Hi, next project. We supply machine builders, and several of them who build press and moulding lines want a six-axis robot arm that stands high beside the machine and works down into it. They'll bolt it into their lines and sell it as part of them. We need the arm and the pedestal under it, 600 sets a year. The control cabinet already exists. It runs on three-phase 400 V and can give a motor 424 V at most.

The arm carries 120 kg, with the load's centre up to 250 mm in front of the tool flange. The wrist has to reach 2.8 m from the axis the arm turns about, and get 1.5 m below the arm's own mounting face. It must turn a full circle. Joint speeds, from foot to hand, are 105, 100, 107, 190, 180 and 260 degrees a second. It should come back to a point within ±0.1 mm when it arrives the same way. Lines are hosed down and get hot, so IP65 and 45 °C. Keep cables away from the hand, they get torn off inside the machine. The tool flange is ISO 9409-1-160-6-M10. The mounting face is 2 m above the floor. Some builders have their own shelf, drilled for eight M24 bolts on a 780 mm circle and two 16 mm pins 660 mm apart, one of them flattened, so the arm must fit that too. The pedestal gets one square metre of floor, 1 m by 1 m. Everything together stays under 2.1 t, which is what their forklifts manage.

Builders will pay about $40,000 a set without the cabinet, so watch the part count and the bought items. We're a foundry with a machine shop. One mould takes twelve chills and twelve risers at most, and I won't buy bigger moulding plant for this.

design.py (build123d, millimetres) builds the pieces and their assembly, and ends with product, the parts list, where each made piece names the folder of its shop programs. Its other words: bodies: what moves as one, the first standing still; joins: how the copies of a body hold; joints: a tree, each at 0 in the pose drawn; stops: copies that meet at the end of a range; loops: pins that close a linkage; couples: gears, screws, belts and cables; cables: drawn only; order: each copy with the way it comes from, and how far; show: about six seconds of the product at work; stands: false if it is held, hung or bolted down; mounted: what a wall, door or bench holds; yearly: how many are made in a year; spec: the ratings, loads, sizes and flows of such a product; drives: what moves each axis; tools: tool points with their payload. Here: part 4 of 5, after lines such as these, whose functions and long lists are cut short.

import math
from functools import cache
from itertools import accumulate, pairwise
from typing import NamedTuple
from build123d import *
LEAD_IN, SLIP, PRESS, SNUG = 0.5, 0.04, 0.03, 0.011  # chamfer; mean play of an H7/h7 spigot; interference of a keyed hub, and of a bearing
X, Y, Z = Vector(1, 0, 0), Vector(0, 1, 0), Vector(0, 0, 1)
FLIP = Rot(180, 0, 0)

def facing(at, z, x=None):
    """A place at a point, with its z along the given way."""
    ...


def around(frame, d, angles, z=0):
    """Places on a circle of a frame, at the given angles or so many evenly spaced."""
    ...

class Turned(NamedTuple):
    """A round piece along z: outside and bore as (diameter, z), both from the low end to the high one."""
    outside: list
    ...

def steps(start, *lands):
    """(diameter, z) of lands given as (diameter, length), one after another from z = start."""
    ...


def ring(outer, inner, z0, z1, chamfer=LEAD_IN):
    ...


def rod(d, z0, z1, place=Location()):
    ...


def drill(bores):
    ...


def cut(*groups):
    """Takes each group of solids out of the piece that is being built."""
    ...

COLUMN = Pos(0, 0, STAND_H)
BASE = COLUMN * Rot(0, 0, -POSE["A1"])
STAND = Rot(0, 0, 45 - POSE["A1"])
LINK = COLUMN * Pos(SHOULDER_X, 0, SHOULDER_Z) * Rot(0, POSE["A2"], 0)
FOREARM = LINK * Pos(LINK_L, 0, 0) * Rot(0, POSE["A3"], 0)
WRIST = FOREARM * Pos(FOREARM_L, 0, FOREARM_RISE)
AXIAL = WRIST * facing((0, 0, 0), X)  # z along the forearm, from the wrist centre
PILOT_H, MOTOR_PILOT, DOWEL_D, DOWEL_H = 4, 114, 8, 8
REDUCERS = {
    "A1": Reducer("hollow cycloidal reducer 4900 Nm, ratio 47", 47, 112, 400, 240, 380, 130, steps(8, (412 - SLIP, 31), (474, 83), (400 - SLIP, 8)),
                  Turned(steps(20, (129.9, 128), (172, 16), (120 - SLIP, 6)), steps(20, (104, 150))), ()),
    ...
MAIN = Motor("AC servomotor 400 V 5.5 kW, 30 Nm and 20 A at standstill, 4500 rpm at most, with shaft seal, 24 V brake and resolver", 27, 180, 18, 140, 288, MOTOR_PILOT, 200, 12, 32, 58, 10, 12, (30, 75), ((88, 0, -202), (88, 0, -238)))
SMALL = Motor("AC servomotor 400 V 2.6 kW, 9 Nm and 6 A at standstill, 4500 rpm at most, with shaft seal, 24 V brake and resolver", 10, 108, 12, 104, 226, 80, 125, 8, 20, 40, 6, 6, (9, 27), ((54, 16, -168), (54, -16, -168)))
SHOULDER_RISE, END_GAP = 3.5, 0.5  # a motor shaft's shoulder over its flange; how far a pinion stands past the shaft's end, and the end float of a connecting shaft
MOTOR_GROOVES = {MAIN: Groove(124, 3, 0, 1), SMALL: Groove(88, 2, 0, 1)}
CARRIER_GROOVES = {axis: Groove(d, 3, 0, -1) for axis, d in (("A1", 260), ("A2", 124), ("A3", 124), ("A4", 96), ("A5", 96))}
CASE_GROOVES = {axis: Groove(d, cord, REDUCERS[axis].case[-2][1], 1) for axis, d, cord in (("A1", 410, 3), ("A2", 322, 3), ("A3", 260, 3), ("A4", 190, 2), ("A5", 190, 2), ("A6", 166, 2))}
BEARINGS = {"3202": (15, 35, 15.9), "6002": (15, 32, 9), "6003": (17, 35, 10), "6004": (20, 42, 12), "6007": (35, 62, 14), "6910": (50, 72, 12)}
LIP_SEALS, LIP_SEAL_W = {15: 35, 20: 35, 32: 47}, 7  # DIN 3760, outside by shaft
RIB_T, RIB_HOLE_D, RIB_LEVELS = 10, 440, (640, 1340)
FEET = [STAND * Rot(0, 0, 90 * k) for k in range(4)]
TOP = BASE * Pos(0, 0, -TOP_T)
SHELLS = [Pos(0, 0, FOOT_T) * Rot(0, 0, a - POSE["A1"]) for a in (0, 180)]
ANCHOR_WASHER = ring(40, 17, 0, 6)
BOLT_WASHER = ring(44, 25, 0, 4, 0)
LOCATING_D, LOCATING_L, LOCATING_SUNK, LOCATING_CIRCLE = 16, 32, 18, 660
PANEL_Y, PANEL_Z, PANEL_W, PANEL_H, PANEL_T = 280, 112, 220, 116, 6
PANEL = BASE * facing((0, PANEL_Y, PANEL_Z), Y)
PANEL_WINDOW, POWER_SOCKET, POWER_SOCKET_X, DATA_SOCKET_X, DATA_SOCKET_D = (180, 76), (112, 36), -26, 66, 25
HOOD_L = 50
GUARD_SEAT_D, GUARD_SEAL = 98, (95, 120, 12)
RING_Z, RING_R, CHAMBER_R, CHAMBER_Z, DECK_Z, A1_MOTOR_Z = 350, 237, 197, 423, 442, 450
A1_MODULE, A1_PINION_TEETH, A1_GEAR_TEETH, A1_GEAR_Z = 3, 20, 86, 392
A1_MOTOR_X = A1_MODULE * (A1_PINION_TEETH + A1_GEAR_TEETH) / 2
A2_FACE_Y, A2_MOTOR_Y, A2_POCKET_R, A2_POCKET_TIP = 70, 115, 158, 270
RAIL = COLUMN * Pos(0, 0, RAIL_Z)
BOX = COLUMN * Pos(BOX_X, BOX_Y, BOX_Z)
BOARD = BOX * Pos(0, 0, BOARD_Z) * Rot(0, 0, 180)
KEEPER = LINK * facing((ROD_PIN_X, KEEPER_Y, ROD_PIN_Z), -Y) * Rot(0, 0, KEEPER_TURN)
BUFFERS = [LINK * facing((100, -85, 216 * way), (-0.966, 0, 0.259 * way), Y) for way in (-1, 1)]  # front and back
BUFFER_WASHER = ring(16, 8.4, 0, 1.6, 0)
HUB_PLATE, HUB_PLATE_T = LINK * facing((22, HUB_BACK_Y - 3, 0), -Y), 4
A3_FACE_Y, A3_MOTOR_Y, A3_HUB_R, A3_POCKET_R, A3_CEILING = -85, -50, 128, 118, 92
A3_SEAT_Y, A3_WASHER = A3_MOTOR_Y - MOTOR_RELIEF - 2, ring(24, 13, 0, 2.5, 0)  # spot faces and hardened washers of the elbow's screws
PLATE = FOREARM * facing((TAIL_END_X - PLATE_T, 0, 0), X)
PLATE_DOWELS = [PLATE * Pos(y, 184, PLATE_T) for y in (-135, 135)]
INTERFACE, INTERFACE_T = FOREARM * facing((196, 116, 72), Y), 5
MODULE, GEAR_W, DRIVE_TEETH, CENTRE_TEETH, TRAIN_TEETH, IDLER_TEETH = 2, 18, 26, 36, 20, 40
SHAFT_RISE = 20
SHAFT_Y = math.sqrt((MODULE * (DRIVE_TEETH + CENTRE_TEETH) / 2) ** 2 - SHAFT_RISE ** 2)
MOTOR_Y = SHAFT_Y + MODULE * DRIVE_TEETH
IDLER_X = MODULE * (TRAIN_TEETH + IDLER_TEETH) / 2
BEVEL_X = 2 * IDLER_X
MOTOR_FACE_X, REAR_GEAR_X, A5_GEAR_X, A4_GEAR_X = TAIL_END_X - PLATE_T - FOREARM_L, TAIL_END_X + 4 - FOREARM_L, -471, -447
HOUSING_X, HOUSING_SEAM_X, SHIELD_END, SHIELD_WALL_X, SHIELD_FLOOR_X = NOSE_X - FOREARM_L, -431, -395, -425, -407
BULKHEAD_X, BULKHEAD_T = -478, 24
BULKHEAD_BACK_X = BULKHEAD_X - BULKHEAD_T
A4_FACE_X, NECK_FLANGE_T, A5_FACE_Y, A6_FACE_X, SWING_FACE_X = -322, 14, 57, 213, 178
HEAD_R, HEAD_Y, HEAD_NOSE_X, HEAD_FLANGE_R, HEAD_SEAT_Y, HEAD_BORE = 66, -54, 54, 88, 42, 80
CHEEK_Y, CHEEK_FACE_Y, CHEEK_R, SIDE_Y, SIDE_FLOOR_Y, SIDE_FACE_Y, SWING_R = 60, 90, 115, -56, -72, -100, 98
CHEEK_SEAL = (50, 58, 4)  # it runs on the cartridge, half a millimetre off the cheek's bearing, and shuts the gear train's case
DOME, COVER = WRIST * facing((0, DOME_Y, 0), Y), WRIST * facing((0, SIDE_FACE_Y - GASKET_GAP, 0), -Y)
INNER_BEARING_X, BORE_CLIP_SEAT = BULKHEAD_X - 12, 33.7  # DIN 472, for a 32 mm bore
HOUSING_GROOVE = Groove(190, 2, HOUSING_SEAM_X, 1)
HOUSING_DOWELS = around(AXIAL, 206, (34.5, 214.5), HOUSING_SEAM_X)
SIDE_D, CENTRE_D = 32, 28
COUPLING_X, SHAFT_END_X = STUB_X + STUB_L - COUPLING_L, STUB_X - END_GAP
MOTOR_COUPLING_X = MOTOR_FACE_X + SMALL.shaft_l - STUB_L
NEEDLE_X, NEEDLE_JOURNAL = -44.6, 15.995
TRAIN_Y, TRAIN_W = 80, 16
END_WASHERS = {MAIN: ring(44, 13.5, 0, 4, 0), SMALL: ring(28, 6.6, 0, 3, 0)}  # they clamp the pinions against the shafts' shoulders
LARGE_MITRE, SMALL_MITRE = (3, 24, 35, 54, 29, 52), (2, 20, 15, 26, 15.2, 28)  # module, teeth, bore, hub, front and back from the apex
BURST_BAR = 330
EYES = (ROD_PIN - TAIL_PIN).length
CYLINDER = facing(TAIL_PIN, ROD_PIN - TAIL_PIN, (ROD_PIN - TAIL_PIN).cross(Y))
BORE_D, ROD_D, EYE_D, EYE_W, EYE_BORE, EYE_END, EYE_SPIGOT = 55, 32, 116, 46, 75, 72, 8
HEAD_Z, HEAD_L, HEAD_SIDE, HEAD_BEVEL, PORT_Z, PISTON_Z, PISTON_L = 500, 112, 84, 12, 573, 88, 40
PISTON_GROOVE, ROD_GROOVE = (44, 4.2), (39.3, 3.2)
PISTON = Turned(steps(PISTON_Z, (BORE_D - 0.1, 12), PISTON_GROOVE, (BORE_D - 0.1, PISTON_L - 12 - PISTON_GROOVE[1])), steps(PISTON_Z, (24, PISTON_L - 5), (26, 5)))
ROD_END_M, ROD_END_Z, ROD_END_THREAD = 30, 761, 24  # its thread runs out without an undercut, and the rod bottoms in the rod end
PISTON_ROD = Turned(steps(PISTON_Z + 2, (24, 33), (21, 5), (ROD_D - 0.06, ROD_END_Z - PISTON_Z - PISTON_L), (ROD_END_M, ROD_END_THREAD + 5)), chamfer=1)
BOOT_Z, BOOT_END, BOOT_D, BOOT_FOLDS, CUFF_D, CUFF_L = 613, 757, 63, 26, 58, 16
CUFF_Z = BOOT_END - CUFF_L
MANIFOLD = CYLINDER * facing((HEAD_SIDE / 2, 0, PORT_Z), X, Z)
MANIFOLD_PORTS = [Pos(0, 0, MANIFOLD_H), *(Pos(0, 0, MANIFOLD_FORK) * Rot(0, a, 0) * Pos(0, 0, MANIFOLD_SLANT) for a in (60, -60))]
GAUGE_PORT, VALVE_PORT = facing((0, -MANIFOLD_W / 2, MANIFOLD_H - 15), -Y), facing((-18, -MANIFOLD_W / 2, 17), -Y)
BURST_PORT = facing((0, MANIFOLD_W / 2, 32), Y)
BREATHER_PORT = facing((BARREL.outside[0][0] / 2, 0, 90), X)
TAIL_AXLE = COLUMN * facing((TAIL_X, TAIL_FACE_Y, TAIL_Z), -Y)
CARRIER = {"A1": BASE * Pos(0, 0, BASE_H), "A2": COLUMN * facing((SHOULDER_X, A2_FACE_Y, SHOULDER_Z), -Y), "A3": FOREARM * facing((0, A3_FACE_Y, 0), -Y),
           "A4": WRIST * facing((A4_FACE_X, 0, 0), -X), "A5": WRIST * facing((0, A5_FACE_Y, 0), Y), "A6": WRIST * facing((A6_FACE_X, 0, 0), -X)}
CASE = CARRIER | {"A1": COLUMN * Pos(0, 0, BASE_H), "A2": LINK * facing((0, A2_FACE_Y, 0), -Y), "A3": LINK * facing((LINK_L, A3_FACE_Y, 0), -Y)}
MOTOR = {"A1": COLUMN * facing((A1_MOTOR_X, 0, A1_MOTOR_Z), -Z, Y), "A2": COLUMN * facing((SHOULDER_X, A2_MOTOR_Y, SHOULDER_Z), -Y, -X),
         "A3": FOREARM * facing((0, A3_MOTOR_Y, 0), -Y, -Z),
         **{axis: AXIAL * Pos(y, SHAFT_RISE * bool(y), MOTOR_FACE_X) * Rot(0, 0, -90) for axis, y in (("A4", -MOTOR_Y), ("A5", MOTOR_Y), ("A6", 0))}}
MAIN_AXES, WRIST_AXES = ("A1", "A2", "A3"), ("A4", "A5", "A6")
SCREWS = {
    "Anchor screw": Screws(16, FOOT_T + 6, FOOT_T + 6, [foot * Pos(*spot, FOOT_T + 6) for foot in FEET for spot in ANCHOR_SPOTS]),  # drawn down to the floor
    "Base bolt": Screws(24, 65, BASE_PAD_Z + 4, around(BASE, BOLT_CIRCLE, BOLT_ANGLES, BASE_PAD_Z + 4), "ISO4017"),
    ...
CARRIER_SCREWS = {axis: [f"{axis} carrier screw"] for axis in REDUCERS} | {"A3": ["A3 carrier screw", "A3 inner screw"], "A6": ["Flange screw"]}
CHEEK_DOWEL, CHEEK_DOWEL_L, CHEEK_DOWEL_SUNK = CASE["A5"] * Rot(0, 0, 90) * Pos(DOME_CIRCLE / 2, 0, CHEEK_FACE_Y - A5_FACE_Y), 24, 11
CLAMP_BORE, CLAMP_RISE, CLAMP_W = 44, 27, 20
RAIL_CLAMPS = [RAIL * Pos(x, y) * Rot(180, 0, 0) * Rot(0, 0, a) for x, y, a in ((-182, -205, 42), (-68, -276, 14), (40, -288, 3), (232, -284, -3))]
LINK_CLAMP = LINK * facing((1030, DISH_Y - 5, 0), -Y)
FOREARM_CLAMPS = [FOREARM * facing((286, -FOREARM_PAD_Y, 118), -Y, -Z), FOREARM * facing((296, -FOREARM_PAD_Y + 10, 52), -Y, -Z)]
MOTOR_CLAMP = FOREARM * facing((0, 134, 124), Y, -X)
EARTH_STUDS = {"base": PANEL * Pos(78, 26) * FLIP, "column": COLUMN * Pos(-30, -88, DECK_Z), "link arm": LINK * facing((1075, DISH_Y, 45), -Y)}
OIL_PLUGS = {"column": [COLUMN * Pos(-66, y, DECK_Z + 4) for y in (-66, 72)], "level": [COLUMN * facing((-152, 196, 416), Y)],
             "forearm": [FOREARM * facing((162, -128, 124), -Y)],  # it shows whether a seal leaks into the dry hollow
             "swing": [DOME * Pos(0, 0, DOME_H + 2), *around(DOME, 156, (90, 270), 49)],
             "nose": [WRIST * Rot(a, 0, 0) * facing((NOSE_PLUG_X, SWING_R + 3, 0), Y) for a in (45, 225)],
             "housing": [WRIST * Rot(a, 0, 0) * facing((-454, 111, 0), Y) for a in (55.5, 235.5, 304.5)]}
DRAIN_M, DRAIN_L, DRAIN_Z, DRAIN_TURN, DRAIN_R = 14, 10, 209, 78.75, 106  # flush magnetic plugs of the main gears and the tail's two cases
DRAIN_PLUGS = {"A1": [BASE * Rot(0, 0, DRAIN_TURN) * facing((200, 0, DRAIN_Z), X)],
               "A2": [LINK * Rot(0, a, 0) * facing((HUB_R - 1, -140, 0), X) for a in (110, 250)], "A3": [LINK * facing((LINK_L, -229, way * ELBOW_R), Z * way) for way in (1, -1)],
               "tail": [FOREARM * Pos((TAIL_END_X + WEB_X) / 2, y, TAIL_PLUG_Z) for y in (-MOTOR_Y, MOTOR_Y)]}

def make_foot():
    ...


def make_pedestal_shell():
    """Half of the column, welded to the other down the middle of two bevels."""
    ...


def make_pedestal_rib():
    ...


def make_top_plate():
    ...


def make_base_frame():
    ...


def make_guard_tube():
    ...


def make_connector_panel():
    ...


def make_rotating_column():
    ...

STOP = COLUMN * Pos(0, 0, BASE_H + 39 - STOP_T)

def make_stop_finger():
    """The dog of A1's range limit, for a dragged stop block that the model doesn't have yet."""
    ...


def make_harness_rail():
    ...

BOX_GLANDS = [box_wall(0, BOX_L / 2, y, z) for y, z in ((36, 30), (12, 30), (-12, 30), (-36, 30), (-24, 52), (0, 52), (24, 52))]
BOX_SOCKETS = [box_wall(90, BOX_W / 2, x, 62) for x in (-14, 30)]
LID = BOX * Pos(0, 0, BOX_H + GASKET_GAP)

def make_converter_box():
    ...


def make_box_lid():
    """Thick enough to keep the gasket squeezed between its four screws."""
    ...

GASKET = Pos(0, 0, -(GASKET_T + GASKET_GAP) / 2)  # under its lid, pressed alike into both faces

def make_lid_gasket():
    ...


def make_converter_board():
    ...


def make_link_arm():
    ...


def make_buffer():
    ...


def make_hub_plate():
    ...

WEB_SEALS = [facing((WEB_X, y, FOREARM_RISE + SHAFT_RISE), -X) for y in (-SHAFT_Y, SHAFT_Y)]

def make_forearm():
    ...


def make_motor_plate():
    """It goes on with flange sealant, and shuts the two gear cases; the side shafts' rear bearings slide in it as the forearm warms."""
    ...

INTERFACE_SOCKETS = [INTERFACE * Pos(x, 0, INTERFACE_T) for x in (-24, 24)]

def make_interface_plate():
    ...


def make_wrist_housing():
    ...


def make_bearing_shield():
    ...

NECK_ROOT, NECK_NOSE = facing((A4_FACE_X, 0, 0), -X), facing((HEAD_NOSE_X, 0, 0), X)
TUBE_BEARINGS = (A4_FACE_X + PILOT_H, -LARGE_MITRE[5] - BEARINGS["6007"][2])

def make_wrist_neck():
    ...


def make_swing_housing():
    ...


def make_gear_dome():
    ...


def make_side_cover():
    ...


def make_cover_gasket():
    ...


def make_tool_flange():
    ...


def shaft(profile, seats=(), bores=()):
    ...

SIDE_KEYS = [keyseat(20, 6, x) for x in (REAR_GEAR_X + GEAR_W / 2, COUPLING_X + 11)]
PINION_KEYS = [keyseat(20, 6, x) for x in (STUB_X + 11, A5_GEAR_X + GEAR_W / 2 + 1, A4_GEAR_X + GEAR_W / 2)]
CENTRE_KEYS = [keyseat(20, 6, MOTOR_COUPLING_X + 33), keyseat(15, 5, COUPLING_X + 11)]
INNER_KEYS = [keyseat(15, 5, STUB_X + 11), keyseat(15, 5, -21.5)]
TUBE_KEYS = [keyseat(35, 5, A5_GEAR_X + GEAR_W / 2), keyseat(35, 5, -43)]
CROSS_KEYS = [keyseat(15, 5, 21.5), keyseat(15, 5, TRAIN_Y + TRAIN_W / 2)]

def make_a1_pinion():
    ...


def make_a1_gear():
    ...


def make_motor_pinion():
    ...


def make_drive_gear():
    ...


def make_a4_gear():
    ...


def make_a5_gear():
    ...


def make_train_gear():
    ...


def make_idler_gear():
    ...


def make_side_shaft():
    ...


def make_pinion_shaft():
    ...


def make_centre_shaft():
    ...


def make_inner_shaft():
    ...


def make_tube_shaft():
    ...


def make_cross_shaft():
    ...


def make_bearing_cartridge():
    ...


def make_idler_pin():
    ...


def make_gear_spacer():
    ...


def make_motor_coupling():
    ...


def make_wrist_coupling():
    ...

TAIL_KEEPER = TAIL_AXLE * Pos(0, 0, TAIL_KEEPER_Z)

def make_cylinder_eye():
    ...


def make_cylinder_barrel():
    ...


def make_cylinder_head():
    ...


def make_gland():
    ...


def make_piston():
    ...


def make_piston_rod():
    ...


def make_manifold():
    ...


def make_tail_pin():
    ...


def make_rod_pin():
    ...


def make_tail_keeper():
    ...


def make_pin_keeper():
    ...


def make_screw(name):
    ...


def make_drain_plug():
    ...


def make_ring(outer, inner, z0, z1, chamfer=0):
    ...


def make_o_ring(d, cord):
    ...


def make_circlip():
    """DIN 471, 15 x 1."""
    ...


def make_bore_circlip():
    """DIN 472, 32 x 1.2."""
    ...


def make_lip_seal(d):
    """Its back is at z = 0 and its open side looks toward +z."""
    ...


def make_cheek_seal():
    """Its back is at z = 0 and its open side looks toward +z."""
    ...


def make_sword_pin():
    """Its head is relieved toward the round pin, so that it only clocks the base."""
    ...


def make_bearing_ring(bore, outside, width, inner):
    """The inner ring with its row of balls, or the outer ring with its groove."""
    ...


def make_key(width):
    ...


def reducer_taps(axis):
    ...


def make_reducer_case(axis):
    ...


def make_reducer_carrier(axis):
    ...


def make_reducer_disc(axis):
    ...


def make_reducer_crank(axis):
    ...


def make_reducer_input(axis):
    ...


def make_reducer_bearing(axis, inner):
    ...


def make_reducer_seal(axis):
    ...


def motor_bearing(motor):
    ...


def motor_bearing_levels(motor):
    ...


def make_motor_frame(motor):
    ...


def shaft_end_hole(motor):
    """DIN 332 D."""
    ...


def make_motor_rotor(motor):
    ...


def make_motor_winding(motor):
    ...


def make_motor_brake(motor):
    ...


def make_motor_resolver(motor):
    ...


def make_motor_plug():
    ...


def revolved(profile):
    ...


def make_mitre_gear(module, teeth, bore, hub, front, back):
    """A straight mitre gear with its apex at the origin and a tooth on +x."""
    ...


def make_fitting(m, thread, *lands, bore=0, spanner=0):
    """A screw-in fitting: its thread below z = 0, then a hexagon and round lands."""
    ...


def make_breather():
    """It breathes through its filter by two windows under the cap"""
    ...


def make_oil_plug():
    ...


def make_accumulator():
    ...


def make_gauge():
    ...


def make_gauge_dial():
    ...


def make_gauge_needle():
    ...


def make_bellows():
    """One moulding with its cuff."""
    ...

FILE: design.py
def make_bellows_cuff():
    with BuildPart() as cuff:
        revolve(ring(CUFF_D, PISTON_ROD.outside[4][0], CUFF_Z, BOOT_END).section(), Axis.Z)
        cut([rod(3, CUFF_Z, BOOT_END, Pos(-22, 0))])  # vent
    return cuff.part


def make_hose_clip(d, z):
    with BuildPart() as clip:
        add(revolved(ring(d + 3, d, z, z + 10, 0)))
        add(rod(9, -14, 14, facing((-d / 2 - 5, 0, z + 5), Y)))
    return clip.part


def make_rod_end():
    with BuildPart() as eye:
        add(facing((0, 0, EYES), Y) * revolved(ring(80, 0, -20, 20, 2)))
        add(rod(42, ROD_END_Z + 5, EYES - 32))
        add(rod(39, EYES - 32, EYES))
        cut([rod(45.02, -30, 30, facing((0, 0, EYES), Y)), rod(ROD_END_M, ROD_END_Z, PISTON_ROD.outside[-1][1])])
    return eye.part


def make_ball_joint(inner):
    """GE 50: 50 x 75, inner ring 35 wide, outer ring 28."""
    with BuildPart() as race:
        add(rod(66, -17.5, 17.5) if inner else rod(EYE_BORE, -14, 14))
        Sphere(33 if inner else 33.03, mode=Mode.INTERSECT if inner else Mode.SUBTRACT)
        cut([rod(50, -20, 20)])
    return race.part


def make_harness_clamp():
    with BuildPart() as clamp:
        add(make_fitting(6, 6, (18, CLAMP_RISE - CLAMP_BORE / 2 - 1)))
        add(facing((0, 0, CLAMP_RISE), X) * revolved(ring(CLAMP_BORE + 5, CLAMP_BORE, -CLAMP_W / 2, CLAMP_W / 2)))
    return clamp.part


def make_power_socket():
    """Its terminals lie in a closed rear hood, which the cables leave through glands."""
    with BuildPart() as socket:
        with BuildSketch():
            RectangleRounded(140, 44, 4)
        extrude(amount=5)
        with BuildSketch(Plane.XY.offset(-HOOD_L)):
            RectangleRounded(POWER_SOCKET[0] - 2, POWER_SOCKET[1] - 2, 4)
        extrude(amount=HOOD_L + 28)
        with BuildSketch(Plane.XY.offset(14)):
            RectangleRounded(POWER_SOCKET[0] - 8, POWER_SOCKET[1] - 8, 2)
        extrude(amount=20, mode=Mode.SUBTRACT)
        cut(drill(SCREWS["Socket screw"].through(PANEL * Pos(POWER_SOCKET_X, 0, PANEL_T))))
    return socket.part


def make_data_socket():
    with BuildPart() as socket:
        add(make_fitting(DATA_SOCKET_D, 7, (27, 4), (23, 14), spanner=27))
        cut([rod(17, 8, 20)])
    return socket.part


# ================================================================ where the gears stand, tooth in gap
def mesh(angle, teeth, other, toward):
    """The angle of a gear that lies in the direction `toward` from one that stands at `angle`."""
    return toward + 180 + 180 / other - (angle - toward) * teeth / other


SIDE_TURN = {axis: mesh(0, CENTRE_TEETH, DRIVE_TEETH, math.degrees(math.atan2(SHAFT_RISE, y))) for axis, y in (("A4", -SHAFT_Y), ("A5", SHAFT_Y))}
SIDE = {axis: AXIAL * Pos(y, SHAFT_RISE) * Rot(0, 0, SIDE_TURN[axis]) for axis, y in (("A4", -SHAFT_Y), ("A5", SHAFT_Y))}
INNER = AXIAL * Rot(0, 0, 180)
ROTOR = MOTOR | {"A1": COLUMN * Pos(A1_MOTOR_X, 0, A1_MOTOR_Z) * Rot(0, 0, mesh(0, A1_GEAR_TEETH, A1_PINION_TEETH, 0)) * FLIP, "A6": INNER * Pos(0, 0, MOTOR_FACE_X),
                 **{axis: AXIAL * Pos(y, SHAFT_RISE, MOTOR_FACE_X) * Rot(0, 0, mesh(SIDE_TURN[axis], DRIVE_TEETH, DRIVE_TEETH, toward)) for axis, y, toward in (("A4", -MOTOR_Y, 180), ("A5", MOTOR_Y, 0))}}
PINION = {axis: ROTOR[axis] * Pos(0, 0, SHOULDER_RISE) for axis in ("A1", *SIDE)}

FIRST_TURN = 180 + 180 / SMALL_MITRE[1]
IDLER_TURN = mesh(FIRST_TURN, TRAIN_TEETH, IDLER_TEETH, 0)
SECOND_TURN = mesh(IDLER_TURN, IDLER_TEETH, TRAIN_TEETH, 0)
FIRST, MIDDLE, SECOND = (WRIST * facing((x, 0, 0), -Y) * Rot(0, 0, turn) for x, turn in ((0, FIRST_TURN), (IDLER_X, IDLER_TURN), (BEVEL_X, SECOND_TURN)))
CROSS = [FIRST, SECOND]
A5_MITRE = WRIST * facing((0, 0, 0), Y, -X) * Rot(0, 0, 180 / LARGE_MITRE[1])
A6_MITRE = WRIST * facing((BEVEL_X, 0, 0), X, -Y) * Rot(0, 0, 180 / SMALL_MITRE[1] - SECOND_TURN)
INPUT = {"A1": CASE["A1"], "A2": MOTOR["A2"] * Pos(0, 0, A2_MOTOR_Y - A2_FACE_Y), "A3": MOTOR["A3"] * Pos(0, 0, A3_MOTOR_Y - A3_FACE_Y), "A4": CARRIER["A4"],
         "A5": A5_MITRE * Pos(0, 0, A5_FACE_Y), "A6": A6_MITRE * Pos(0, 0, A6_FACE_X - BEVEL_X) * FLIP}
PLUGS = {axis: [MOTOR[axis] * facing(foot, X, Z if axis in WRIST_AXES else -Y if axis == "A1" else Y) for foot in (SMALL if axis in WRIST_AXES else MAIN).plugs] for axis in REDUCERS}
BEARING_PLACES = {"6003": [SIDE[axis] * Pos(0, 0, x) for axis in SIDE for x in (REAR_GEAR_X - 14, SHIELD_WALL_X)], "6004": [frame * Pos(0, 0, BULKHEAD_X - 12) for frame in SIDE.values()],
                  "6007": [AXIAL * Pos(0, 0, x) for x in TUBE_BEARINGS], "6002": [*(frame * Pos(0, 0, z) for frame in CROSS for z in (31, 67)), AXIAL * Pos(0, 0, INNER_BEARING_X)],
                  "3202": [MIDDLE * Pos(0, 0, TRAIN_Y)], "6910": [FIRST * Pos(0, 0, 60)]}
LARGE_KEYS = [*(SIDE[axis] * seat.place for axis, front in (("A4", 2), ("A5", 1)) for seat in (*SIDE_KEYS, PINION_KEYS[0], PINION_KEYS[front])), INNER * CENTRE_KEYS[0].place]
SMALL_KEYS = [INNER * CENTRE_KEYS[1].place, *(INNER * seat.place for seat in INNER_KEYS), *(AXIAL * seat.place for seat in TUBE_KEYS), *(frame * seat.place for frame in CROSS for seat in CROSS_KEYS)]
CLAMPS, STRAPS = [LINK_CLAMP, FOREARM_CLAMPS[0], RAIL_CLAMPS[-1], MOTOR_CLAMP], [*RAIL_CLAMPS[:-1], FOREARM_CLAMPS[1]]
MOTOR_SIZE = {axis: MAIN if axis in MAIN_AXES else SMALL for axis in REDUCERS}
GROOVES = {**{f"{axis} carrier": (CARRIER[axis], groove) for axis, groove in CARRIER_GROOVES.items()}, **{f"{axis} case": (CASE[axis], groove) for axis, groove in CASE_GROOVES.items()},
           **{f"{axis} motor": (MOTOR[axis], MOTOR_GROOVES[motor]) for axis, motor in MOTOR_SIZE.items()}, "A4 housing": (AXIAL, HOUSING_GROOVE)}
DATA_SOCKETS = [PANEL * Pos(DATA_SOCKET_X, 0, PANEL_T), *(BOX * place for place in BOX_SOCKETS)]


def placed(places, piece):
    return [place * piece for place in places]


def washers(name, profile):
    return placed(SCREWS[name].within(Location(), -profile.outside[-1][1]), shaft(profile))


def screws(name):
    return placed(SCREWS[name].places, make_screw(name))


def o_rings(d):
    seats = [(frame * groove.middle, groove.cord) for frame, groove in GROOVES.values() if groove.d == d]
    return placed([place for place, _ in seats], make_o_ring(d, seats[0][1]))


def races(axis):
    return [CARRIER[axis] * Pos(0, 0, REDUCERS[axis].level(k)) for k in (1.6, 8.6)]


def discs(axis):
    return [CARRIER[axis] * Pos(0, 0, REDUCERS[axis].level(4.2)), CARRIER[axis] * Pos(0, 0, REDUCERS[axis].level(8.4)) * FLIP]


def cranks(axis):
    return around(CARRIER[axis], REDUCERS[axis].crank_circle, 3)


def motor_races(motor, axes):
    return [MOTOR[axis] * Pos(0, 0, z) for axis in axes for z in motor_bearing_levels(motor)]


if __name__ == "__main__":
    assembly = Compound(children=[
        *placed(FEET, make_foot()),  # Foot
        *placed(SHELLS, make_pedestal_shell()),  # Pedestal shell
        *placed([STAND * Pos(0, 0, z) for z in RIB_LEVELS], make_pedestal_rib()),  # Pedestal rib
        TOP * make_top_plate(),  # Top plate-1
        BASE * make_base_frame(),  # Base frame-1
        BASE * make_guard_tube(),  # Guard tube-1
        PANEL * make_connector_panel(),  # Connector panel-1
        COLUMN * make_rotating_column(),  # Rotating column-1
        STOP * make_stop_finger(),  # Stop finger-1
        RAIL * make_harness_rail(),  # Harness rail-1
        BOX * make_converter_box(),  # Converter box-1
        LID * make_box_lid(),  # Box lid-1
        LID * GASKET * make_lid_gasket(),  # Lid gasket-1
        BOARD * make_converter_board(),  # Converter board-1
        COLUMN * Pos(0, 0, A1_GEAR_Z) * make_a1_gear(),  # A1 gear-1
        PINION["A1"] * make_a1_pinion(),  # A1 pinion-1
        *placed([PINION[axis] for axis in SIDE], make_motor_pinion()),  # Motor pinion
        LINK * make_link_arm(),  # Link arm-1
        *placed(BUFFERS, make_buffer()),  # Buffer
        HUB_PLATE * make_hub_plate(),  # Hub plate-1
        FOREARM * make_forearm(),  # Forearm-1
        PLATE * make_motor_plate(),  # Motor plate-1
        INTERFACE * make_interface_plate(),  # Interface plate-1
        AXIAL * make_wrist_housing(),  # Wrist housing-1
        AXIAL * make_bearing_shield(),  # Bearing shield-1
        WRIST * make_wrist_neck(),  # Wrist neck-1
        WRIST * make_swing_housing(),  # Swing housing-1
        DOME * make_gear_dome(),  # Gear dome-1
        COVER * make_side_cover(),  # Side cover-1
        COVER * GASKET * make_cover_gasket(),  # Cover gasket-1
        AXIAL * make_tool_flange(),  # Tool flange-1
        *placed(SIDE.values(), make_side_shaft()),  # Side shaft
        *placed(SIDE.values(), make_pinion_shaft()),  # Pinion shaft
        INNER * make_centre_shaft(),  # Centre shaft-1
        INNER * make_inner_shaft(),  # Inner shaft-1
        AXIAL * make_tube_shaft(),  # Tube shaft-1
        *placed(CROSS, make_cross_shaft()),  # Cross shaft
        *placed(CROSS, make_bearing_cartridge()),  # Bearing cartridge
        MIDDLE * make_idler_pin(),  # Idler pin-1
        *placed([SIDE[axis] * Pos(0, 0, x) for axis, front in (("A4", A4_GEAR_X), ("A5", A5_GEAR_X)) for x in (REAR_GEAR_X, front)], make_drive_gear()),  # Drive gear
        SIDE["A4"] * Pos(0, 0, A5_GEAR_X) * make_gear_spacer(),  # Gear spacer-1
        AXIAL * Pos(0, 0, A4_GEAR_X) * make_a4_gear(),  # A4 gear-1
        AXIAL * Pos(0, 0, A5_GEAR_X) * make_a5_gear(),  # A5 gear-1
        *placed([frame * Pos(0, 0, TRAIN_Y) for frame in CROSS], make_train_gear()),  # Train gear
        MIDDLE * Pos(0, 0, TRAIN_Y) * make_idler_gear(),  # Idler gear-1
        *placed([INNER * Pos(0, 0, MOTOR_COUPLING_X), *(frame * Pos(0, 0, COUPLING_X) for frame in SIDE.values())], make_motor_coupling()),  # Motor coupling
        INNER * Pos(0, 0, COUPLING_X) * make_wrist_coupling(),  # Wrist coupling-1
        CYLINDER * make_cylinder_eye(),  # Cylinder eye-1
        CYLINDER * make_cylinder_barrel(),  # Cylinder barrel-1
        CYLINDER * make_cylinder_head(),  # Cylinder head-1
        CYLINDER * make_gland(),  # Gland-1
        CYLINDER * make_piston(),  # Piston-1
        CYLINDER * make_piston_rod(),  # Piston rod-1
        MANIFOLD * make_manifold(),  # Manifold-1
        TAIL_AXLE * make_tail_pin(),  # Tail pin-1
        TAIL_KEEPER * make_tail_keeper(),  # Tail keeper-1
        KEEPER * make_rod_pin(),  # Rod pin-1
        KEEPER * make_pin_keeper(),  # Pin keeper-1
        CASE["A1"] * make_reducer_case("A1"),  # A1 reducer case-1
        CARRIER["A1"] * make_reducer_carrier("A1"),  # A1 reducer carrier-1
        INPUT["A1"] * make_reducer_input("A1"),  # A1 reducer input gear-1
        *placed(discs("A1"), make_reducer_disc("A1")),  # A1 cycloid disc
        *placed(cranks("A1"), make_reducer_crank("A1")),  # A1 crankshaft
        *placed(races("A1"), make_reducer_bearing("A1", True)),  # A1 main bearing inner
        *placed(races("A1"), make_reducer_bearing("A1", False)),  # A1 main bearing outer
        CASE["A1"] * make_reducer_seal("A1"),  # A1 lip seal-1
        CASE["A2"] * make_reducer_case("A2"),  # A2 reducer case-1
        CARRIER["A2"] * make_reducer_carrier("A2"),  # A2 reducer carrier-1
        INPUT["A2"] * make_reducer_input("A2"),  # A2 reducer input gear-1
        *placed(discs("A2"), make_reducer_disc("A2")),  # A2 cycloid disc
        *placed(cranks("A2"), make_reducer_crank("A2")),  # A2 crankshaft
        *placed(races("A2"), make_reducer_bearing("A2", True)),  # A2 main bearing inner
        *placed(races("A2"), make_reducer_bearing("A2", False)),  # A2 main bearing outer
        CASE["A2"] * make_reducer_seal("A2"),  # A2 lip seal-1
        CASE["A3"] * make_reducer_case("A3"),  # A3 reducer case-1
        CARRIER["A3"] * make_reducer_carrier("A3"),  # A3 reducer carrier-1
        INPUT["A3"] * make_reducer_input("A3"),  # A3 reducer input gear-1
        *placed(discs("A3"), make_reducer_disc("A3")),  # A3 cycloid disc
        *placed(cranks("A3"), make_reducer_crank("A3")),  # A3 crankshaft
        *placed(races("A3"), make_reducer_bearing("A3", True)),  # A3 main bearing inner
        *placed(races("A3"), make_reducer_bearing("A3", False)),  # A3 main bearing outer
        CASE["A3"] * make_reducer_seal("A3"),  # A3 lip seal-1
        CASE["A4"] * make_reducer_case("A4"),  # A4 reducer case-1
        CARRIER["A4"] * make_reducer_carrier("A4"),  # A4 reducer carrier-1
        INPUT["A4"] * make_reducer_input("A4"),  # A4 reducer input gear-1
        *placed(discs("A4"), make_reducer_disc("A4")),  # A4 cycloid disc
        *placed(cranks("A4"), make_reducer_crank("A4")),  # A4 crankshaft
        *placed(races("A4"), make_reducer_bearing("A4", True)),  # A4 main bearing inner
        *placed(races("A4"), make_reducer_bearing("A4", False)),  # A4 main bearing outer
        CASE["A4"] * make_reducer_seal("A4"),  # A4 lip seal-1
        CASE["A5"] * make_reducer_case("A5"),  # A5 reducer case-1
        CARRIER["A5"] * make_reducer_carrier("A5"),  # A5 reducer carrier-1
        INPUT["A5"] * make_reducer_input("A5"),  # A5 reducer input gear-1
        *placed(discs("A5"), make_reducer_disc("A5")),  # A5 cycloid disc
        *placed(cranks("A5"), make_reducer_crank("A5")),  # A5 crankshaft
        *placed(races("A5"), make_reducer_bearing("A5", True)),  # A5 main bearing inner
        *placed(races("A5"), make_reducer_bearing("A5", False)),  # A5 main bearing outer
        CASE["A5"] * make_reducer_seal("A5"),  # A5 lip seal-1
        CASE["A6"] * make_reducer_case("A6"),  # A6 reducer case-1
        CARRIER["A6"] * make_reducer_carrier("A6"),  # A6 reducer carrier-1
        INPUT["A6"] * make_reducer_input("A6"),  # A6 reducer input gear-1
        *placed(discs("A6"), make_reducer_disc("A6")),  # A6 cycloid disc
        *placed(cranks("A6"), make_reducer_crank("A6")),  # A6 crankshaft
        *placed(races("A6"), make_reducer_bearing("A6", True)),  # A6 main bearing inner
        *placed(races("A6"), make_reducer_bearing("A6", False)),  # A6 main bearing outer
        CASE["A6"] * make_reducer_seal("A6"),  # A6 lip seal-1
        *placed(map(MOTOR.get, MAIN_AXES), make_motor_frame(MAIN)),  # Main motor frame
        *placed(map(MOTOR.get, MAIN_AXES), make_motor_winding(MAIN)),  # Main motor winding
        *placed(map(MOTOR.get, MAIN_AXES), make_motor_brake(MAIN)),  # Main motor brake
        *placed(map(MOTOR.get, MAIN_AXES), make_motor_resolver(MAIN)),  # Main motor resolver
        *placed(map(ROTOR.get, MAIN_AXES), make_motor_rotor(MAIN)),  # Main motor rotor
        *placed(motor_races(MAIN, MAIN_AXES), make_bearing_ring(*motor_bearing(MAIN), True)),  # Main motor bearing inner
        *placed(motor_races(MAIN, MAIN_AXES), make_bearing_ring(*motor_bearing(MAIN), False)),  # Main motor bearing outer
        *placed([place for axis in MAIN_AXES for place in PLUGS[axis]], make_motor_plug()),  # Main motor plug
        *placed(map(MOTOR.get, WRIST_AXES), make_motor_frame(SMALL)),  # Wrist motor frame
        *placed(map(MOTOR.get, WRIST_AXES), make_motor_winding(SMALL)),  # Wrist motor winding
        *placed(map(MOTOR.get, WRIST_AXES), make_motor_brake(SMALL)),  # Wrist motor brake
        *placed(map(MOTOR.get, WRIST_AXES), make_motor_resolver(SMALL)),  # Wrist motor resolver
        *placed(map(ROTOR.get, WRIST_AXES), make_motor_rotor(SMALL)),  # Wrist motor rotor
        *placed(motor_races(SMALL, WRIST_AXES), make_bearing_ring(*motor_bearing(SMALL), True)),  # Wrist motor bearing inner
        *placed(motor_races(SMALL, WRIST_AXES), make_bearing_ring(*motor_bearing(SMALL), False)),  # Wrist motor bearing outer
        *placed([place for axis in WRIST_AXES for place in PLUGS[axis]], make_motor_plug()),  # Wrist motor plug
        *placed(BEARING_PLACES["6002"], make_bearing_ring(*BEARINGS["6002"], True)),  # Bearing 6002 inner
        *placed(BEARING_PLACES["6002"], make_bearing_ring(*BEARINGS["6002"], False)),  # Bearing 6002 outer
        *placed(BEARING_PLACES["6003"], make_bearing_ring(*BEARINGS["6003"], True)),  # Bearing 6003 inner
        *placed(BEARING_PLACES["6003"], make_bearing_ring(*BEARINGS["6003"], False)),  # Bearing 6003 outer
        *placed(BEARING_PLACES["6004"], make_bearing_ring(*BEARINGS["6004"], True)),  # Bearing 6004 inner
        *placed(BEARING_PLACES["6004"], make_bearing_ring(*BEARINGS["6004"], False)),  # Bearing 6004 outer
        *placed(BEARING_PLACES["3202"], make_bearing_ring(*BEARINGS["3202"], True)),  # Bearing 3202 inner
        *placed(BEARING_PLACES["3202"], make_bearing_ring(*BEARINGS["3202"], False)),  # Bearing 3202 outer
        *placed(BEARING_PLACES["6007"], make_bearing_ring(*BEARINGS["6007"], True)),  # Bearing 6007 inner
        *placed(BEARING_PLACES["6007"], make_bearing_ring(*BEARINGS["6007"], False)),  # Bearing 6007 outer
        *placed(BEARING_PLACES["6910"], make_bearing_ring(*BEARINGS["6910"], True)),  # Bearing 6910 inner
        *placed(BEARING_PLACES["6910"], make_bearing_ring(*BEARINGS["6910"], False)),  # Bearing 6910 outer
        AXIAL * Pos(0, 0, NEEDLE_X) * make_ring(22, 16.02, 0, 12, 0.3),  # Needle bearing-1
        *placed([AXIAL * FLIP, A5_MITRE], make_mitre_gear(*LARGE_MITRE)),  # Large mitre gear
        *placed([INNER * FLIP, *CROSS, A6_MITRE], make_mitre_gear(*SMALL_MITRE)),  # Small mitre gear
        AXIAL * Pos(0, 0, BULKHEAD_BACK_X) * make_lip_seal(15),  # Inner shaft seal-1
        WRIST * facing((0, SIDE_Y + LEAD_IN, 0), -Y) * make_cheek_seal(),  # Cheek seal-1
        *placed([frame * Pos(0, 0, BULKHEAD_BACK_X) for frame in SIDE.values()], make_lip_seal(20)),  # Pinion shaft seal
        *placed([FOREARM * place * Pos(0, 0, -LIP_SEAL_W) for place in WEB_SEALS], make_lip_seal(SIDE_D)),  # Side shaft seal
        *washers("A1 pinion screw", END_WASHERS[MAIN]),  # A1 pinion washer
        *washers("Motor pinion screw", END_WASHERS[SMALL]),  # Motor pinion washer
        *[washer for name in CARRIER_SCREWS["A3"] for washer in washers(name, A3_WASHER)],  # A3 washer
        *placed(LARGE_KEYS, make_key(6)),  # Large key
        *placed(SMALL_KEYS, make_key(5)),  # Small key
        WRIST * NECK_NOSE * make_ring(HEAD_BORE, 0, -8, 0, 1),  # Sealing cap-1
        COLUMN * Pos(0, 0, DECK_Z) * make_ring(GUARD_SEAL[1], GUARD_SEAL[0], -GUARD_SEAL[2], 0),  # Guard tube seal-1
        *placed([place for room, places in OIL_PLUGS.items() for place in places if room != "forearm"], make_oil_plug()),  # Oil plug
        OIL_PLUGS["forearm"][0] * make_oil_plug(),  # Check plug-1
        *placed([place for places in DRAIN_PLUGS.values() for place in places], make_drain_plug()),  # Drain plug
        *placed([MANIFOLD * port for port in MANIFOLD_PORTS], make_accumulator()),  # Accumulator
        MANIFOLD * GAUGE_PORT * make_gauge(),  # Gauge-1
        MANIFOLD * GAUGE_PORT * make_gauge_dial(),  # Gauge dial-1
        MANIFOLD * GAUGE_PORT * Rot(0, 0, 137) * make_gauge_needle(),  # Gauge needle-1
        MANIFOLD * BURST_PORT * make_fitting(12, 10, (17, 8), (14, 6), spanner=19),  # Bursting disc-1
        MANIFOLD * VALVE_PORT * make_fitting(8, 8, (14, 18), (12, 12), bore=3, spanner=17),  # Test valve-1
        CYLINDER * BREATHER_PORT * make_breather(),  # Breather-1
        *placed([MANIFOLD * VALVE_PORT, CYLINDER * BREATHER_PORT], shaft(Turned(steps(20, (20, 16)), steps(20, (12, 10), (0, 6))))),  # Valve cap
        CYLINDER * make_bellows(),  # Bellows-1
        CYLINDER * make_bellows_cuff(),  # Bellows cuff-1
        CYLINDER * make_hose_clip(72, BOOT_Z + 2),  # Rear bellows clip-1
        CYLINDER * make_hose_clip(CUFF_D, CUFF_Z + 3),  # Front bellows clip-1
        CYLINDER * make_rod_end(),  # Rod end-1
        CYLINDER * make_ring(BORE_D + 1, PISTON_GROOVE[0], PISTON_Z + 12.2, PISTON_Z + 16),  # Piston seal-1
        CYLINDER * make_ring(ROD_GROOVE[0], ROD_D - 0.8, 616.2, 619),  # Rod seal-1
        CYLINDER * make_ring(37, ROD_D - 0.8, 627.6, 630.4),  # Rod wiper-1
        MANIFOLD * make_ring(18, 14, -0.3, 1.5),  # Port seal-1
        CYLINDER * facing((0, 0, 0), Y) * make_ball_joint(True),  # Tail bearing inner-1
        CYLINDER * facing((0, 0, 0), Y) * make_ball_joint(False),  # Tail bearing outer-1
        *placed(CLAMPS, make_harness_clamp()),  # Harness clamp
        *placed(STRAPS, make_harness_clamp()),  # Harness strap
        *placed(INTERFACE_SOCKETS, make_fitting(6, 5, (20, 10), (24, 14), (16, 8), spanner=22)),  # Interface post
        PANEL * Pos(POWER_SOCKET_X, 0, PANEL_T) * make_power_socket(),  # Power socket-1
        *placed(DATA_SOCKETS, make_data_socket()),  # Data socket
        *placed([BOX * place for place in BOX_GLANDS], make_fitting(12, 6, (15, 5), (14, 14), bore=7.2, spanner=16)),  # Cable gland
        BASE * Pos(LOCATING_CIRCLE / 2, 0, -LOCATING_SUNK) * make_ring(LOCATING_D, 0, 0, LOCATING_L, 1),  # Locating pin-1
        BASE * Pos(-LOCATING_CIRCLE / 2, 0, -LOCATING_SUNK) * make_sword_pin(),  # Sword pin-1
        *placed([place * Pos(0, 0, -8) for place in PLATE_DOWELS], make_ring(6, 0, 0, 16, 0.6)),  # Plate dowel
        *placed([place * Pos(0, 0, -8) for place in HOUSING_DOWELS], make_ring(6, 0, 0, 16, 0.6)),  # Housing dowel

        CHEEK_DOWEL * Pos(0, 0, CHEEK_DOWEL_SUNK - CHEEK_DOWEL_L) * make_ring(DOWEL_D + SNUG, 0, 0, CHEEK_DOWEL_L, 0.8),  # Cheek dowel-1
        *o_rings(88),  # O-ring 88
        *o_rings(96),  # O-ring 96
        *o_rings(124),  # O-ring 124
        *o_rings(166),  # O-ring 166
        *o_rings(190),  # O-ring 190
        *o_rings(260),  # O-ring 260
        *o_rings(322),  # O-ring 322
        *o_rings(410),  # O-ring 410
        *placed([*CROSS, INNER * FLIP], make_ring(21, 15.1, SMALL_MITRE[5], 31)),  # Mitre shim
        *placed(CROSS, make_ring(21, 15.1, 76, TRAIN_Y)),  # Train gear shim
        *placed([*(frame * Pos(0, 0, TRAIN_Y + TRAIN_W) for frame in (*CROSS, MIDDLE)), INNER * Pos(0, 0, INNER_BEARING_X - 1)], make_circlip()),  # Circlip
        AXIAL * Pos(0, 0, INNER_BEARING_X - 1.2) * make_bore_circlip(),  # Bore circlip-1
        CARRIER["A6"] * make_ring(REDUCERS["A6"].bore_d, 0, -3, 4, 0.5),  # Flange cap-1
        CYLINDER * make_ring(63, 56, 607.7, 611.3),  # Gland seal-1
        CYLINDER * make_ring(26.8, 21, 123.7, 127.3),  # Piston bore seal-1
        *placed(EARTH_STUDS.values(), make_fitting(6, 6, (9, 4), (6, 12), spanner=10)),  # Earth stud
        *placed(SCREWS["Box screw"].within(Location(), -1), make_ring(11, 6.2, 0, 1)),  # Sealing washer
        *washers("Buffer screw", BUFFER_WASHER),  # Buffer washer
        *washers("Anchor screw", ANCHOR_WASHER),  # Anchor washer
        *washers("Base bolt", BOLT_WASHER),  # Base washer
        *screws("Anchor screw"),  # Anchor screw
        *screws("Base bolt"),  # Base bolt
        *screws("Panel screw"),  # Panel screw
        *screws("Socket screw"),  # Socket screw
        *screws("A1 carrier screw"),  # A1 carrier screw
        *screws("A1 case screw"),  # A1 case screw
        *screws("Stop screw"),  # Stop screw
        *screws("A1 gear screw"),  # A1 gear screw
        *screws("A2 carrier screw"),  # A2 carrier screw
        *screws("A2 case screw"),  # A2 case screw
        *screws("A3 carrier screw"),  # A3 carrier screw
        *screws("A3 inner screw"),  # A3 inner screw
        *screws("A3 case screw"),  # A3 case screw
        *screws("A1 motor screw"),  # A1 motor screw
        *screws("A2 motor screw"),  # A2 motor screw
        *screws("A3 motor screw"),  # A3 motor screw
        *screws("Wrist motor screw"),  # Wrist motor screw
        *screws("A1 pinion screw"),  # A1 pinion screw
        *screws("Motor pinion screw"),  # Motor pinion screw
        *screws("Plate screw"),  # Plate screw
        *screws("Wrist screw"),  # Wrist screw
        *screws("A4 case screw"),  # A4 case screw
        *screws("A4 carrier screw"),  # A4 carrier screw
        *screws("A5 carrier screw"),  # A5 carrier screw
        *screws("Dome screw"),  # Dome screw
        *screws("A6 case screw"),  # A6 case screw
        *screws("Flange screw"),  # Flange screw
        *screws("Cover screw"),  # Cover screw
        *screws("Tail screw"),  # Tail screw
        *screws("Tail keeper screw"),  # Tail keeper screw
        *screws("Pin screw"),  # Pin screw
        *screws("Keeper screw"),  # Keeper screw
        *screws("Manifold screw"),  # Manifold screw
        *screws("Buffer screw"),  # Buffer screw
        *screws("Hub plate screw"),  # Hub plate screw
        *screws("Rail screw"),  # Rail screw
        *screws("Box screw"),  # Box screw
        *screws("Board screw"),  # Board screw
        *screws("Lid screw"),  # Lid screw
        *screws("Interface screw"),  # Interface screw
    ])


# ================================================================ the product
ORANGE, BLACK, GREY = "#ee6a26 paint", "black paint", "#45474c paint"
MADE = {
    ("mild steel S235", GREY): ["Foot", "Pedestal shell", "Pedestal rib", "Top plate"],
    ("mild steel S235", BLACK): ["Connector panel", "Harness rail", "Hub plate", "Tail keeper", "Pin keeper"],
    ("mild steel S235", ORANGE): ["Stop finger"],
    ("mild steel S235", "zinc steel"): ["Interface plate", "Guard tube"],
    ("ductile iron", BLACK): ["Base frame"],
    ("ductile iron", ORANGE): ["Rotating column", "Link arm", "Wrist neck", "Swing housing"],
    ("aluminium A356", ORANGE): ["Forearm", "Wrist housing", "Gear dome", "Side cover"],
    ("aluminium A356", BLACK): ["Converter box"],
    ("aluminium 5052-H32", BLACK): ["Box lid"],
    ("aluminium 6061-T6", ORANGE): ["Motor plate", "Bearing shield"],
    ("case-hardening steel 16MnCr5", "steel"): ["A1 gear", "A1 pinion", "Motor pinion", "Drive gear", "A4 gear", "A5 gear", "Train gear", "Idler gear", "Inner shaft"],
    ("alloy steel 42CrMo4", "steel"): ["Side shaft", "Centre shaft", "Pinion shaft", "Tube shaft", "Cross shaft", "Idler pin", "Tail pin", "Rod pin"],
    ("alloy steel 42CrMo4", "blackened steel"): ["Tool flange"],
    ("alloy steel 42CrMo4", "chrome"): ["Piston rod"],
    ("steel C45", "steel"): ["Bearing cartridge", "Gear spacer", "Motor coupling", "Wrist coupling"],
    ("structural steel S355", BLACK): ["Cylinder barrel", "Cylinder head", "Manifold"],
    ("cast steel", BLACK): ["Cylinder eye"],
    ("phosphor bronze", "bronze"): ["Gland", "Piston"],
    ("acetal (POM)", "white plastic"): ["Buffer"],
    ("rubber NBR", "black rubber"): ["Lid gasket", "Cover gasket"],
    ("FR4", "green"): ["Converter board"],
}


def thread(m, pitch, start, end, male=True):
    return {"male": male, "d": m, "pitch": pitch, "from": [0, 0, start], "to": [0, 0, end]}


def taps(bores):
    return [{"male": False, "d": b.d, "pitch": b.pitch, "from": b.place.position, "to": (b.place * Pos(0, 0, -b.thread)).position} for b in bores]


def bought(name, grams, finish="steel", material="steel", threads=()):
    return {"bought": name, "grams": round(grams, 1), "finish": finish, "material": material, **({"threads": list(threads)} if threads else {})}


pieces = {name: {"folder": name.lower().replace(" ", "_"), "material": material, "finish": finish} for (material, finish), names in MADE.items() for name in names}
for name, planned in {"Piston": [thread(24, 2, PISTON_Z, PISTON.bore[1][1], False)], "Piston rod": [thread(24, 2, 90, 123), thread(ROD_END_M, 2, ROD_END_Z + 5, PISTON_ROD.outside[-1][1])],
                      "Gland": [thread(60, 2, 587, 607)], "Cylinder head": [thread(60, 2, 590, 607, False)]}.items():
    pieces[name]["threads"] = planned
for axis, unit in REDUCERS.items():
    grams = 1000 * unit.kg
    pieces |= {f"{axis} reducer case": bought(unit.name, 0.354 * grams, ORANGE), f"{axis} reducer carrier": bought(unit.name, 0.38 * grams, "steel" if axis == "A1" else ORANGE, threads=taps(reducer_taps(axis))),
               f"{axis} reducer input gear": bought(unit.name, 0.04 * grams, threads=taps(SCREWS["A1 gear screw"].tapped(CASE[axis])) if axis == "A1" else ()),
               f"{axis} cycloid disc": bought(unit.name, 0.07 * grams), f"{axis} crankshaft": bought(unit.name, 0.012 * grams),
               f"{axis} main bearing inner": bought(unit.name, 0.014 * grams), f"{axis} main bearing outer": bought(unit.name, 0.01 * grams),
               f"{axis} lip seal": bought(unit.name, 0.002 * grams, "black rubber", "rubber FKM")}
for size, motor in (("Main", MAIN), ("Wrist", SMALL)):
    pieces |= {f"{size} motor {part}": bought(motor.name, 1000 * share * motor.kg, finish, material) for part, share, finish, material in (
        ("frame", 0.27, BLACK, "aluminium"), ("winding", 0.37, "copper", "copper"), ("rotor", 0.21, "steel", "steel"), ("brake", 0.09, "blackened steel", "steel"),
        ("resolver", 0.015, "steel", "steel"), ("bearing inner", 0.008, "steel", "steel"), ("bearing outer", 0.007, "steel", "steel"), ("plug", 0.0075, "chrome", "brass"))}
    pieces[f"{size} motor rotor"]["threads"] = taps([shaft_end_hole(motor)])
for name, (bore, outside, width) in BEARINGS.items():
    kind = "double-row angular-contact" if name == "3202" else "deep-groove"
    pieces |= {f"Bearing {name} {race}": bought(f"sealed {kind} ball bearing {name} C3, {bore} x {outside} x {width}", 0.0021 * (outside ** 2 - bore ** 2) * width) for race in ("inner", "outer")}
pieces |= {f"O-ring {groove.d}": bought(f"O-ring {groove.d - groove.cord} x {groove.cord}", 0.0047 * groove.d * groove.cord ** 2, "black rubber", "rubber FKM") for _, groove in GROOVES.values()}
pieces |= {name: {"bought": f"{s.standard} M{s.m}x{s.length}"} for name, s in SCREWS.items()}
for name in ("Tail keeper screw", "Pin screw", "Keeper screw", "Hub plate screw", "A3 case screw", "A2 motor screw", "A3 motor screw", "Wrist motor screw", "Manifold screw"):
    pieces[name]["finish"] = "zinc steel"
for name in ("A1 case screw", "Stop screw", "A2 carrier screw", "A2 case screw", "A3 carrier screw", "Tail screw", "Wrist screw", "A4 case screw", "A4 carrier screw", "A5 carrier screw", "Dome screw", "A6 case screw", "Cover screw"):
    pieces[name]["finish"] = ORANGE  # painted with the arm
pieces |= {
    "Needle bearing": bought("needle bearing HK1612, 16 x 22 x 12", 12),
    **{name: bought(f"radial lip seal DIN 3760 {d} x {LIP_SEALS[d]} x {LIP_SEAL_W}", 0.35 * LIP_SEALS[d], "black rubber", "rubber FKM") for name, d in (("Inner shaft seal", 15), ("Pinion shaft seal", 20), ("Side shaft seal", SIDE_D))},
    "A1 pinion washer": bought("shaft end washer 13.5 x 44 x 4", 43, "blackened steel"), "Motor pinion washer": bought("shaft end washer 6.6 x 28 x 3", 14, "blackened steel"),
    "A3 washer": bought("hardened washer ISO 7089 M12, 300 HV", 6, ORANGE),
    "Housing dowel": {"bought": "ISO2338 6x16"}, "Cheek dowel": bought(f"hardened dowel pin ISO 8734 {DOWEL_D} m6 x {CHEEK_DOWEL_L}", 9.4),
    "Bore circlip": bought("circlip DIN 472 32 x 1.2", 2.2, "blackened steel", "spring steel") | {"flexible": True},
    "Large mitre gear": bought("hardened mitre gear, module 3, 24 teeth, bore 35", 330),
    "Small mitre gear": bought("hardened mitre gear, module 2, 20 teeth, bore 15", 60),
    "Large key": bought("parallel key DIN 6885 A 6 x 6 x 16", 4), "Small key": bought("parallel key DIN 6885 A 5 x 5 x 12", 2),
    "Mitre shim": bought("pack of shim rings DIN 988 15 x 21, 3 thick", 4), "Train gear shim": bought("pack of shim rings DIN 988 15 x 21, 4 thick", 5),
    "Circlip": bought("circlip DIN 471 15 x 1", 0.7, "blackened steel", "spring steel") | {"flexible": True},
    "Flange cap": bought("rubber-coated sealing cap 24 x 7", 5, "black rubber", "rubber NBR"),
    "Gland seal": bought("square ring 56 x 3.5", 3, "black rubber", "rubber NBR"), "Piston bore seal": bought("square ring 21 x 2.9", 1, "black rubber", "rubber NBR"),
    "Earth stud": bought("earthing stud M6", 8, "brass", "brass", [thread(6, 1, 0, -6)]), "Sealing washer": bought("bonded sealing washer M6", 0.5, "zinc steel"),
    "Buffer washer": {"bought": "ISO7089 M8"}, "Plate dowel": {"bought": "ISO2338 6x16"}, "Sword pin": bought(f"ground dowel pin {LOCATING_D} m6 x {LOCATING_L} with a flattened head", 45),
    "Sealing cap": bought("rubber-coated sealing cap 80 x 8", 45, ORANGE, "rubber NBR"),
    "Cheek seal": bought("double-lip sealing ring {} x {} x {}".format(*CHEEK_SEAL), 5, "black rubber", "rubber NBR"),
    "Guard tube seal": bought("radial lip seal 95 x 120 x 12", 70, "black rubber", "rubber FKM"),
    "Oil plug": bought("screw plug DIN 908 M10x1 with sealing ring", 9, ORANGE, threads=[thread(10, 1, 0, -8)]),
    "Check plug": bought("screw plug DIN 908 M10x1 with sealing ring", 9, "zinc steel", threads=[thread(10, 1, 0, -8)]),
    "Drain plug": bought(f"magnetic taper plug DIN 906 M{DRAIN_M}x1.5", 9, "blackened steel", threads=[thread(DRAIN_M, 1.5, 0, -DRAIN_L)]),
    "Bursting disc": bought(f"bursting disc plug {BURST_BAR} bar, M12x1.5 with sealing ring", 35, "zinc steel", threads=[thread(12, 1.5, 0, -10)]),
    "Accumulator": bought("diaphragm accumulator 0.75 l, 330 bar, M18x1.5 with sealing ring", 3900, BLACK, threads=[thread(18, 1.5, 0, -12)]),
    "Gauge": bought("pressure gauge 63, 0 to 400 bar, M12x1.5 with sealing ring", 200, "chrome", threads=[thread(12, 1.5, 0, -10)]),
    "Gauge dial": bought("pressure gauge 63, 0 to 400 bar, M12x1.5 with sealing ring", 10, "white paint", "aluminium"),
    "Gauge needle": bought("pressure gauge 63, 0 to 400 bar, M12x1.5 with sealing ring", 0.3, BLACK, "aluminium"),
    "Test valve": bought("hydraulic test coupling M8x1 with sealing ring, 400 bar", 35, "zinc steel", threads=[thread(8, 1, 0, -8)]),
    "Breather": bought("breather with sintered filter and side windows M8x1", 25, "zinc steel", threads=[thread(8, 1, 0, -7)]),
    "Valve cap": bought("protective cap 12", 4, "yellow plastic", "PP"),
    **{name: bought(f"vented rod bellows {BOOT_D} across for a {ROD_D} rod, 144 to 600 long", grams, "black rubber", "rubber NBR") for name, grams in (("Bellows", 120), ("Bellows cuff", 35))},
    "Rear bellows clip": bought("hose clip 70 to 80", 25, "zinc steel"), "Front bellows clip": bought("hose clip 50 to 70", 22, "zinc steel"),
    "Rod end": bought(f"hydraulic rod end with sealed maintenance-free PTFE-lined bearing 45, M{ROD_END_M}x2", 1500, BLACK, threads=[thread(ROD_END_M, 2, ROD_END_Z + 5, PISTON_ROD.outside[-1][1], False)]),
    "Piston seal": bought("piston seal 55 x 44 x 4.2, PTFE-bronze slide ring on an O-ring, 400 bar", 4, "black rubber", "rubber NBR"),
    "Rod seal": bought("rod seal 32 x 39.3 x 3.2, stepped PTFE-bronze slide ring on an O-ring, 400 bar", 2, "black rubber", "rubber NBR"),
    "Rod wiper": bought("wiper ring for rod 32, 2.8 wide", 2, "black rubber", "rubber NBR"), "Port seal": bought("square ring 14 x 1.8", 1, "black rubber", "rubber NBR"),
    "Tail bearing inner": bought("sealed maintenance-free PTFE-lined spherical plain bearing GE 50, 50 x 75 x 35", 300), "Tail bearing outer": bought("sealed maintenance-free PTFE-lined spherical plain bearing GE 50, 50 x 75 x 35", 260),
    "Harness clamp": bought("harness clamp 44 with M6 stud", 60, "zinc steel", threads=[thread(6, 1, 0, -6)]),
    "Harness strap": bought("harness strap 44 with M6 stud", 30, "black plastic", "PA6", [thread(6, 1, 0, -6)]),
    "Interface post": bought("cable post M6", 70, "chrome", "brass", [thread(6, 1, 0, -5)]),
    "Power socket": bought("heavy-duty motor connector size 24B, 6 x 3 poles 70 A 690 V, brakes and earth, IP65 with flange gasket, closed rear hood and glands", 900, "grey paint", "aluminium"),
    "Data socket": bought("M23 signal socket, 17 poles, M25x1.5, IP67 with potted leads", 60, "chrome", "brass", [thread(DATA_SOCKET_D, 1.5, 0, -7)]),
    "Cable gland": bought("cable gland M12x1.5 for 7 mm cable", 12, "black plastic", "PA6", [thread(12, 1.5, 0, -6)]),
    "Locating pin": {"bought": f"ISO2338 {LOCATING_D}x{LOCATING_L}"},
    "Anchor screw": bought("concrete screw anchor M16 x 190 with cap head", 120, "zinc steel"),
    "Anchor washer": bought("heavy washer DIN 7349 M16", 48, "zinc steel"), "Base washer": {"bought": "ISO7089 M24"},
}


def of(name, *numbers):
    """Copies of a piece: those numbered, all of a set of screws, or the only one."""
    return [f"{name}-{k}" for k in numbers or range(1, len(SCREWS[name].places) + 1 if name in SCREWS else 2)]


def each(*names):
    return [copy for name in names for copy in of(name)]


def o_ring(seat):
    d = GROOVES[seat][1].d
    return of(f"O-ring {d}", [other for other, (_, groove) in GROOVES.items() if groove.d == d].index(seat) + 1)


def plugs(*rooms, name="Oil plug"):
    """The plugs of these gear cases."""
    owners = [room for room, places in (OIL_PLUGS if name == "Oil plug" else DRAIN_PLUGS).items() for _ in places if room != "forearm"]
    return [f"{name}-{k}" for k, room in enumerate(owners, 1) if room in rooms]


def case_side(axis):
    return [*each(f"{axis} reducer case", f"{axis} lip seal"), *of(f"{axis} main bearing outer", 1, 2)]


def carrier_side(axis):
    return [*of(f"{axis} reducer carrier"), *of(f"{axis} cycloid disc", 1, 2), *of(f"{axis} crankshaft", 1, 2, 3), *of(f"{axis} main bearing inner", 1, 2)]
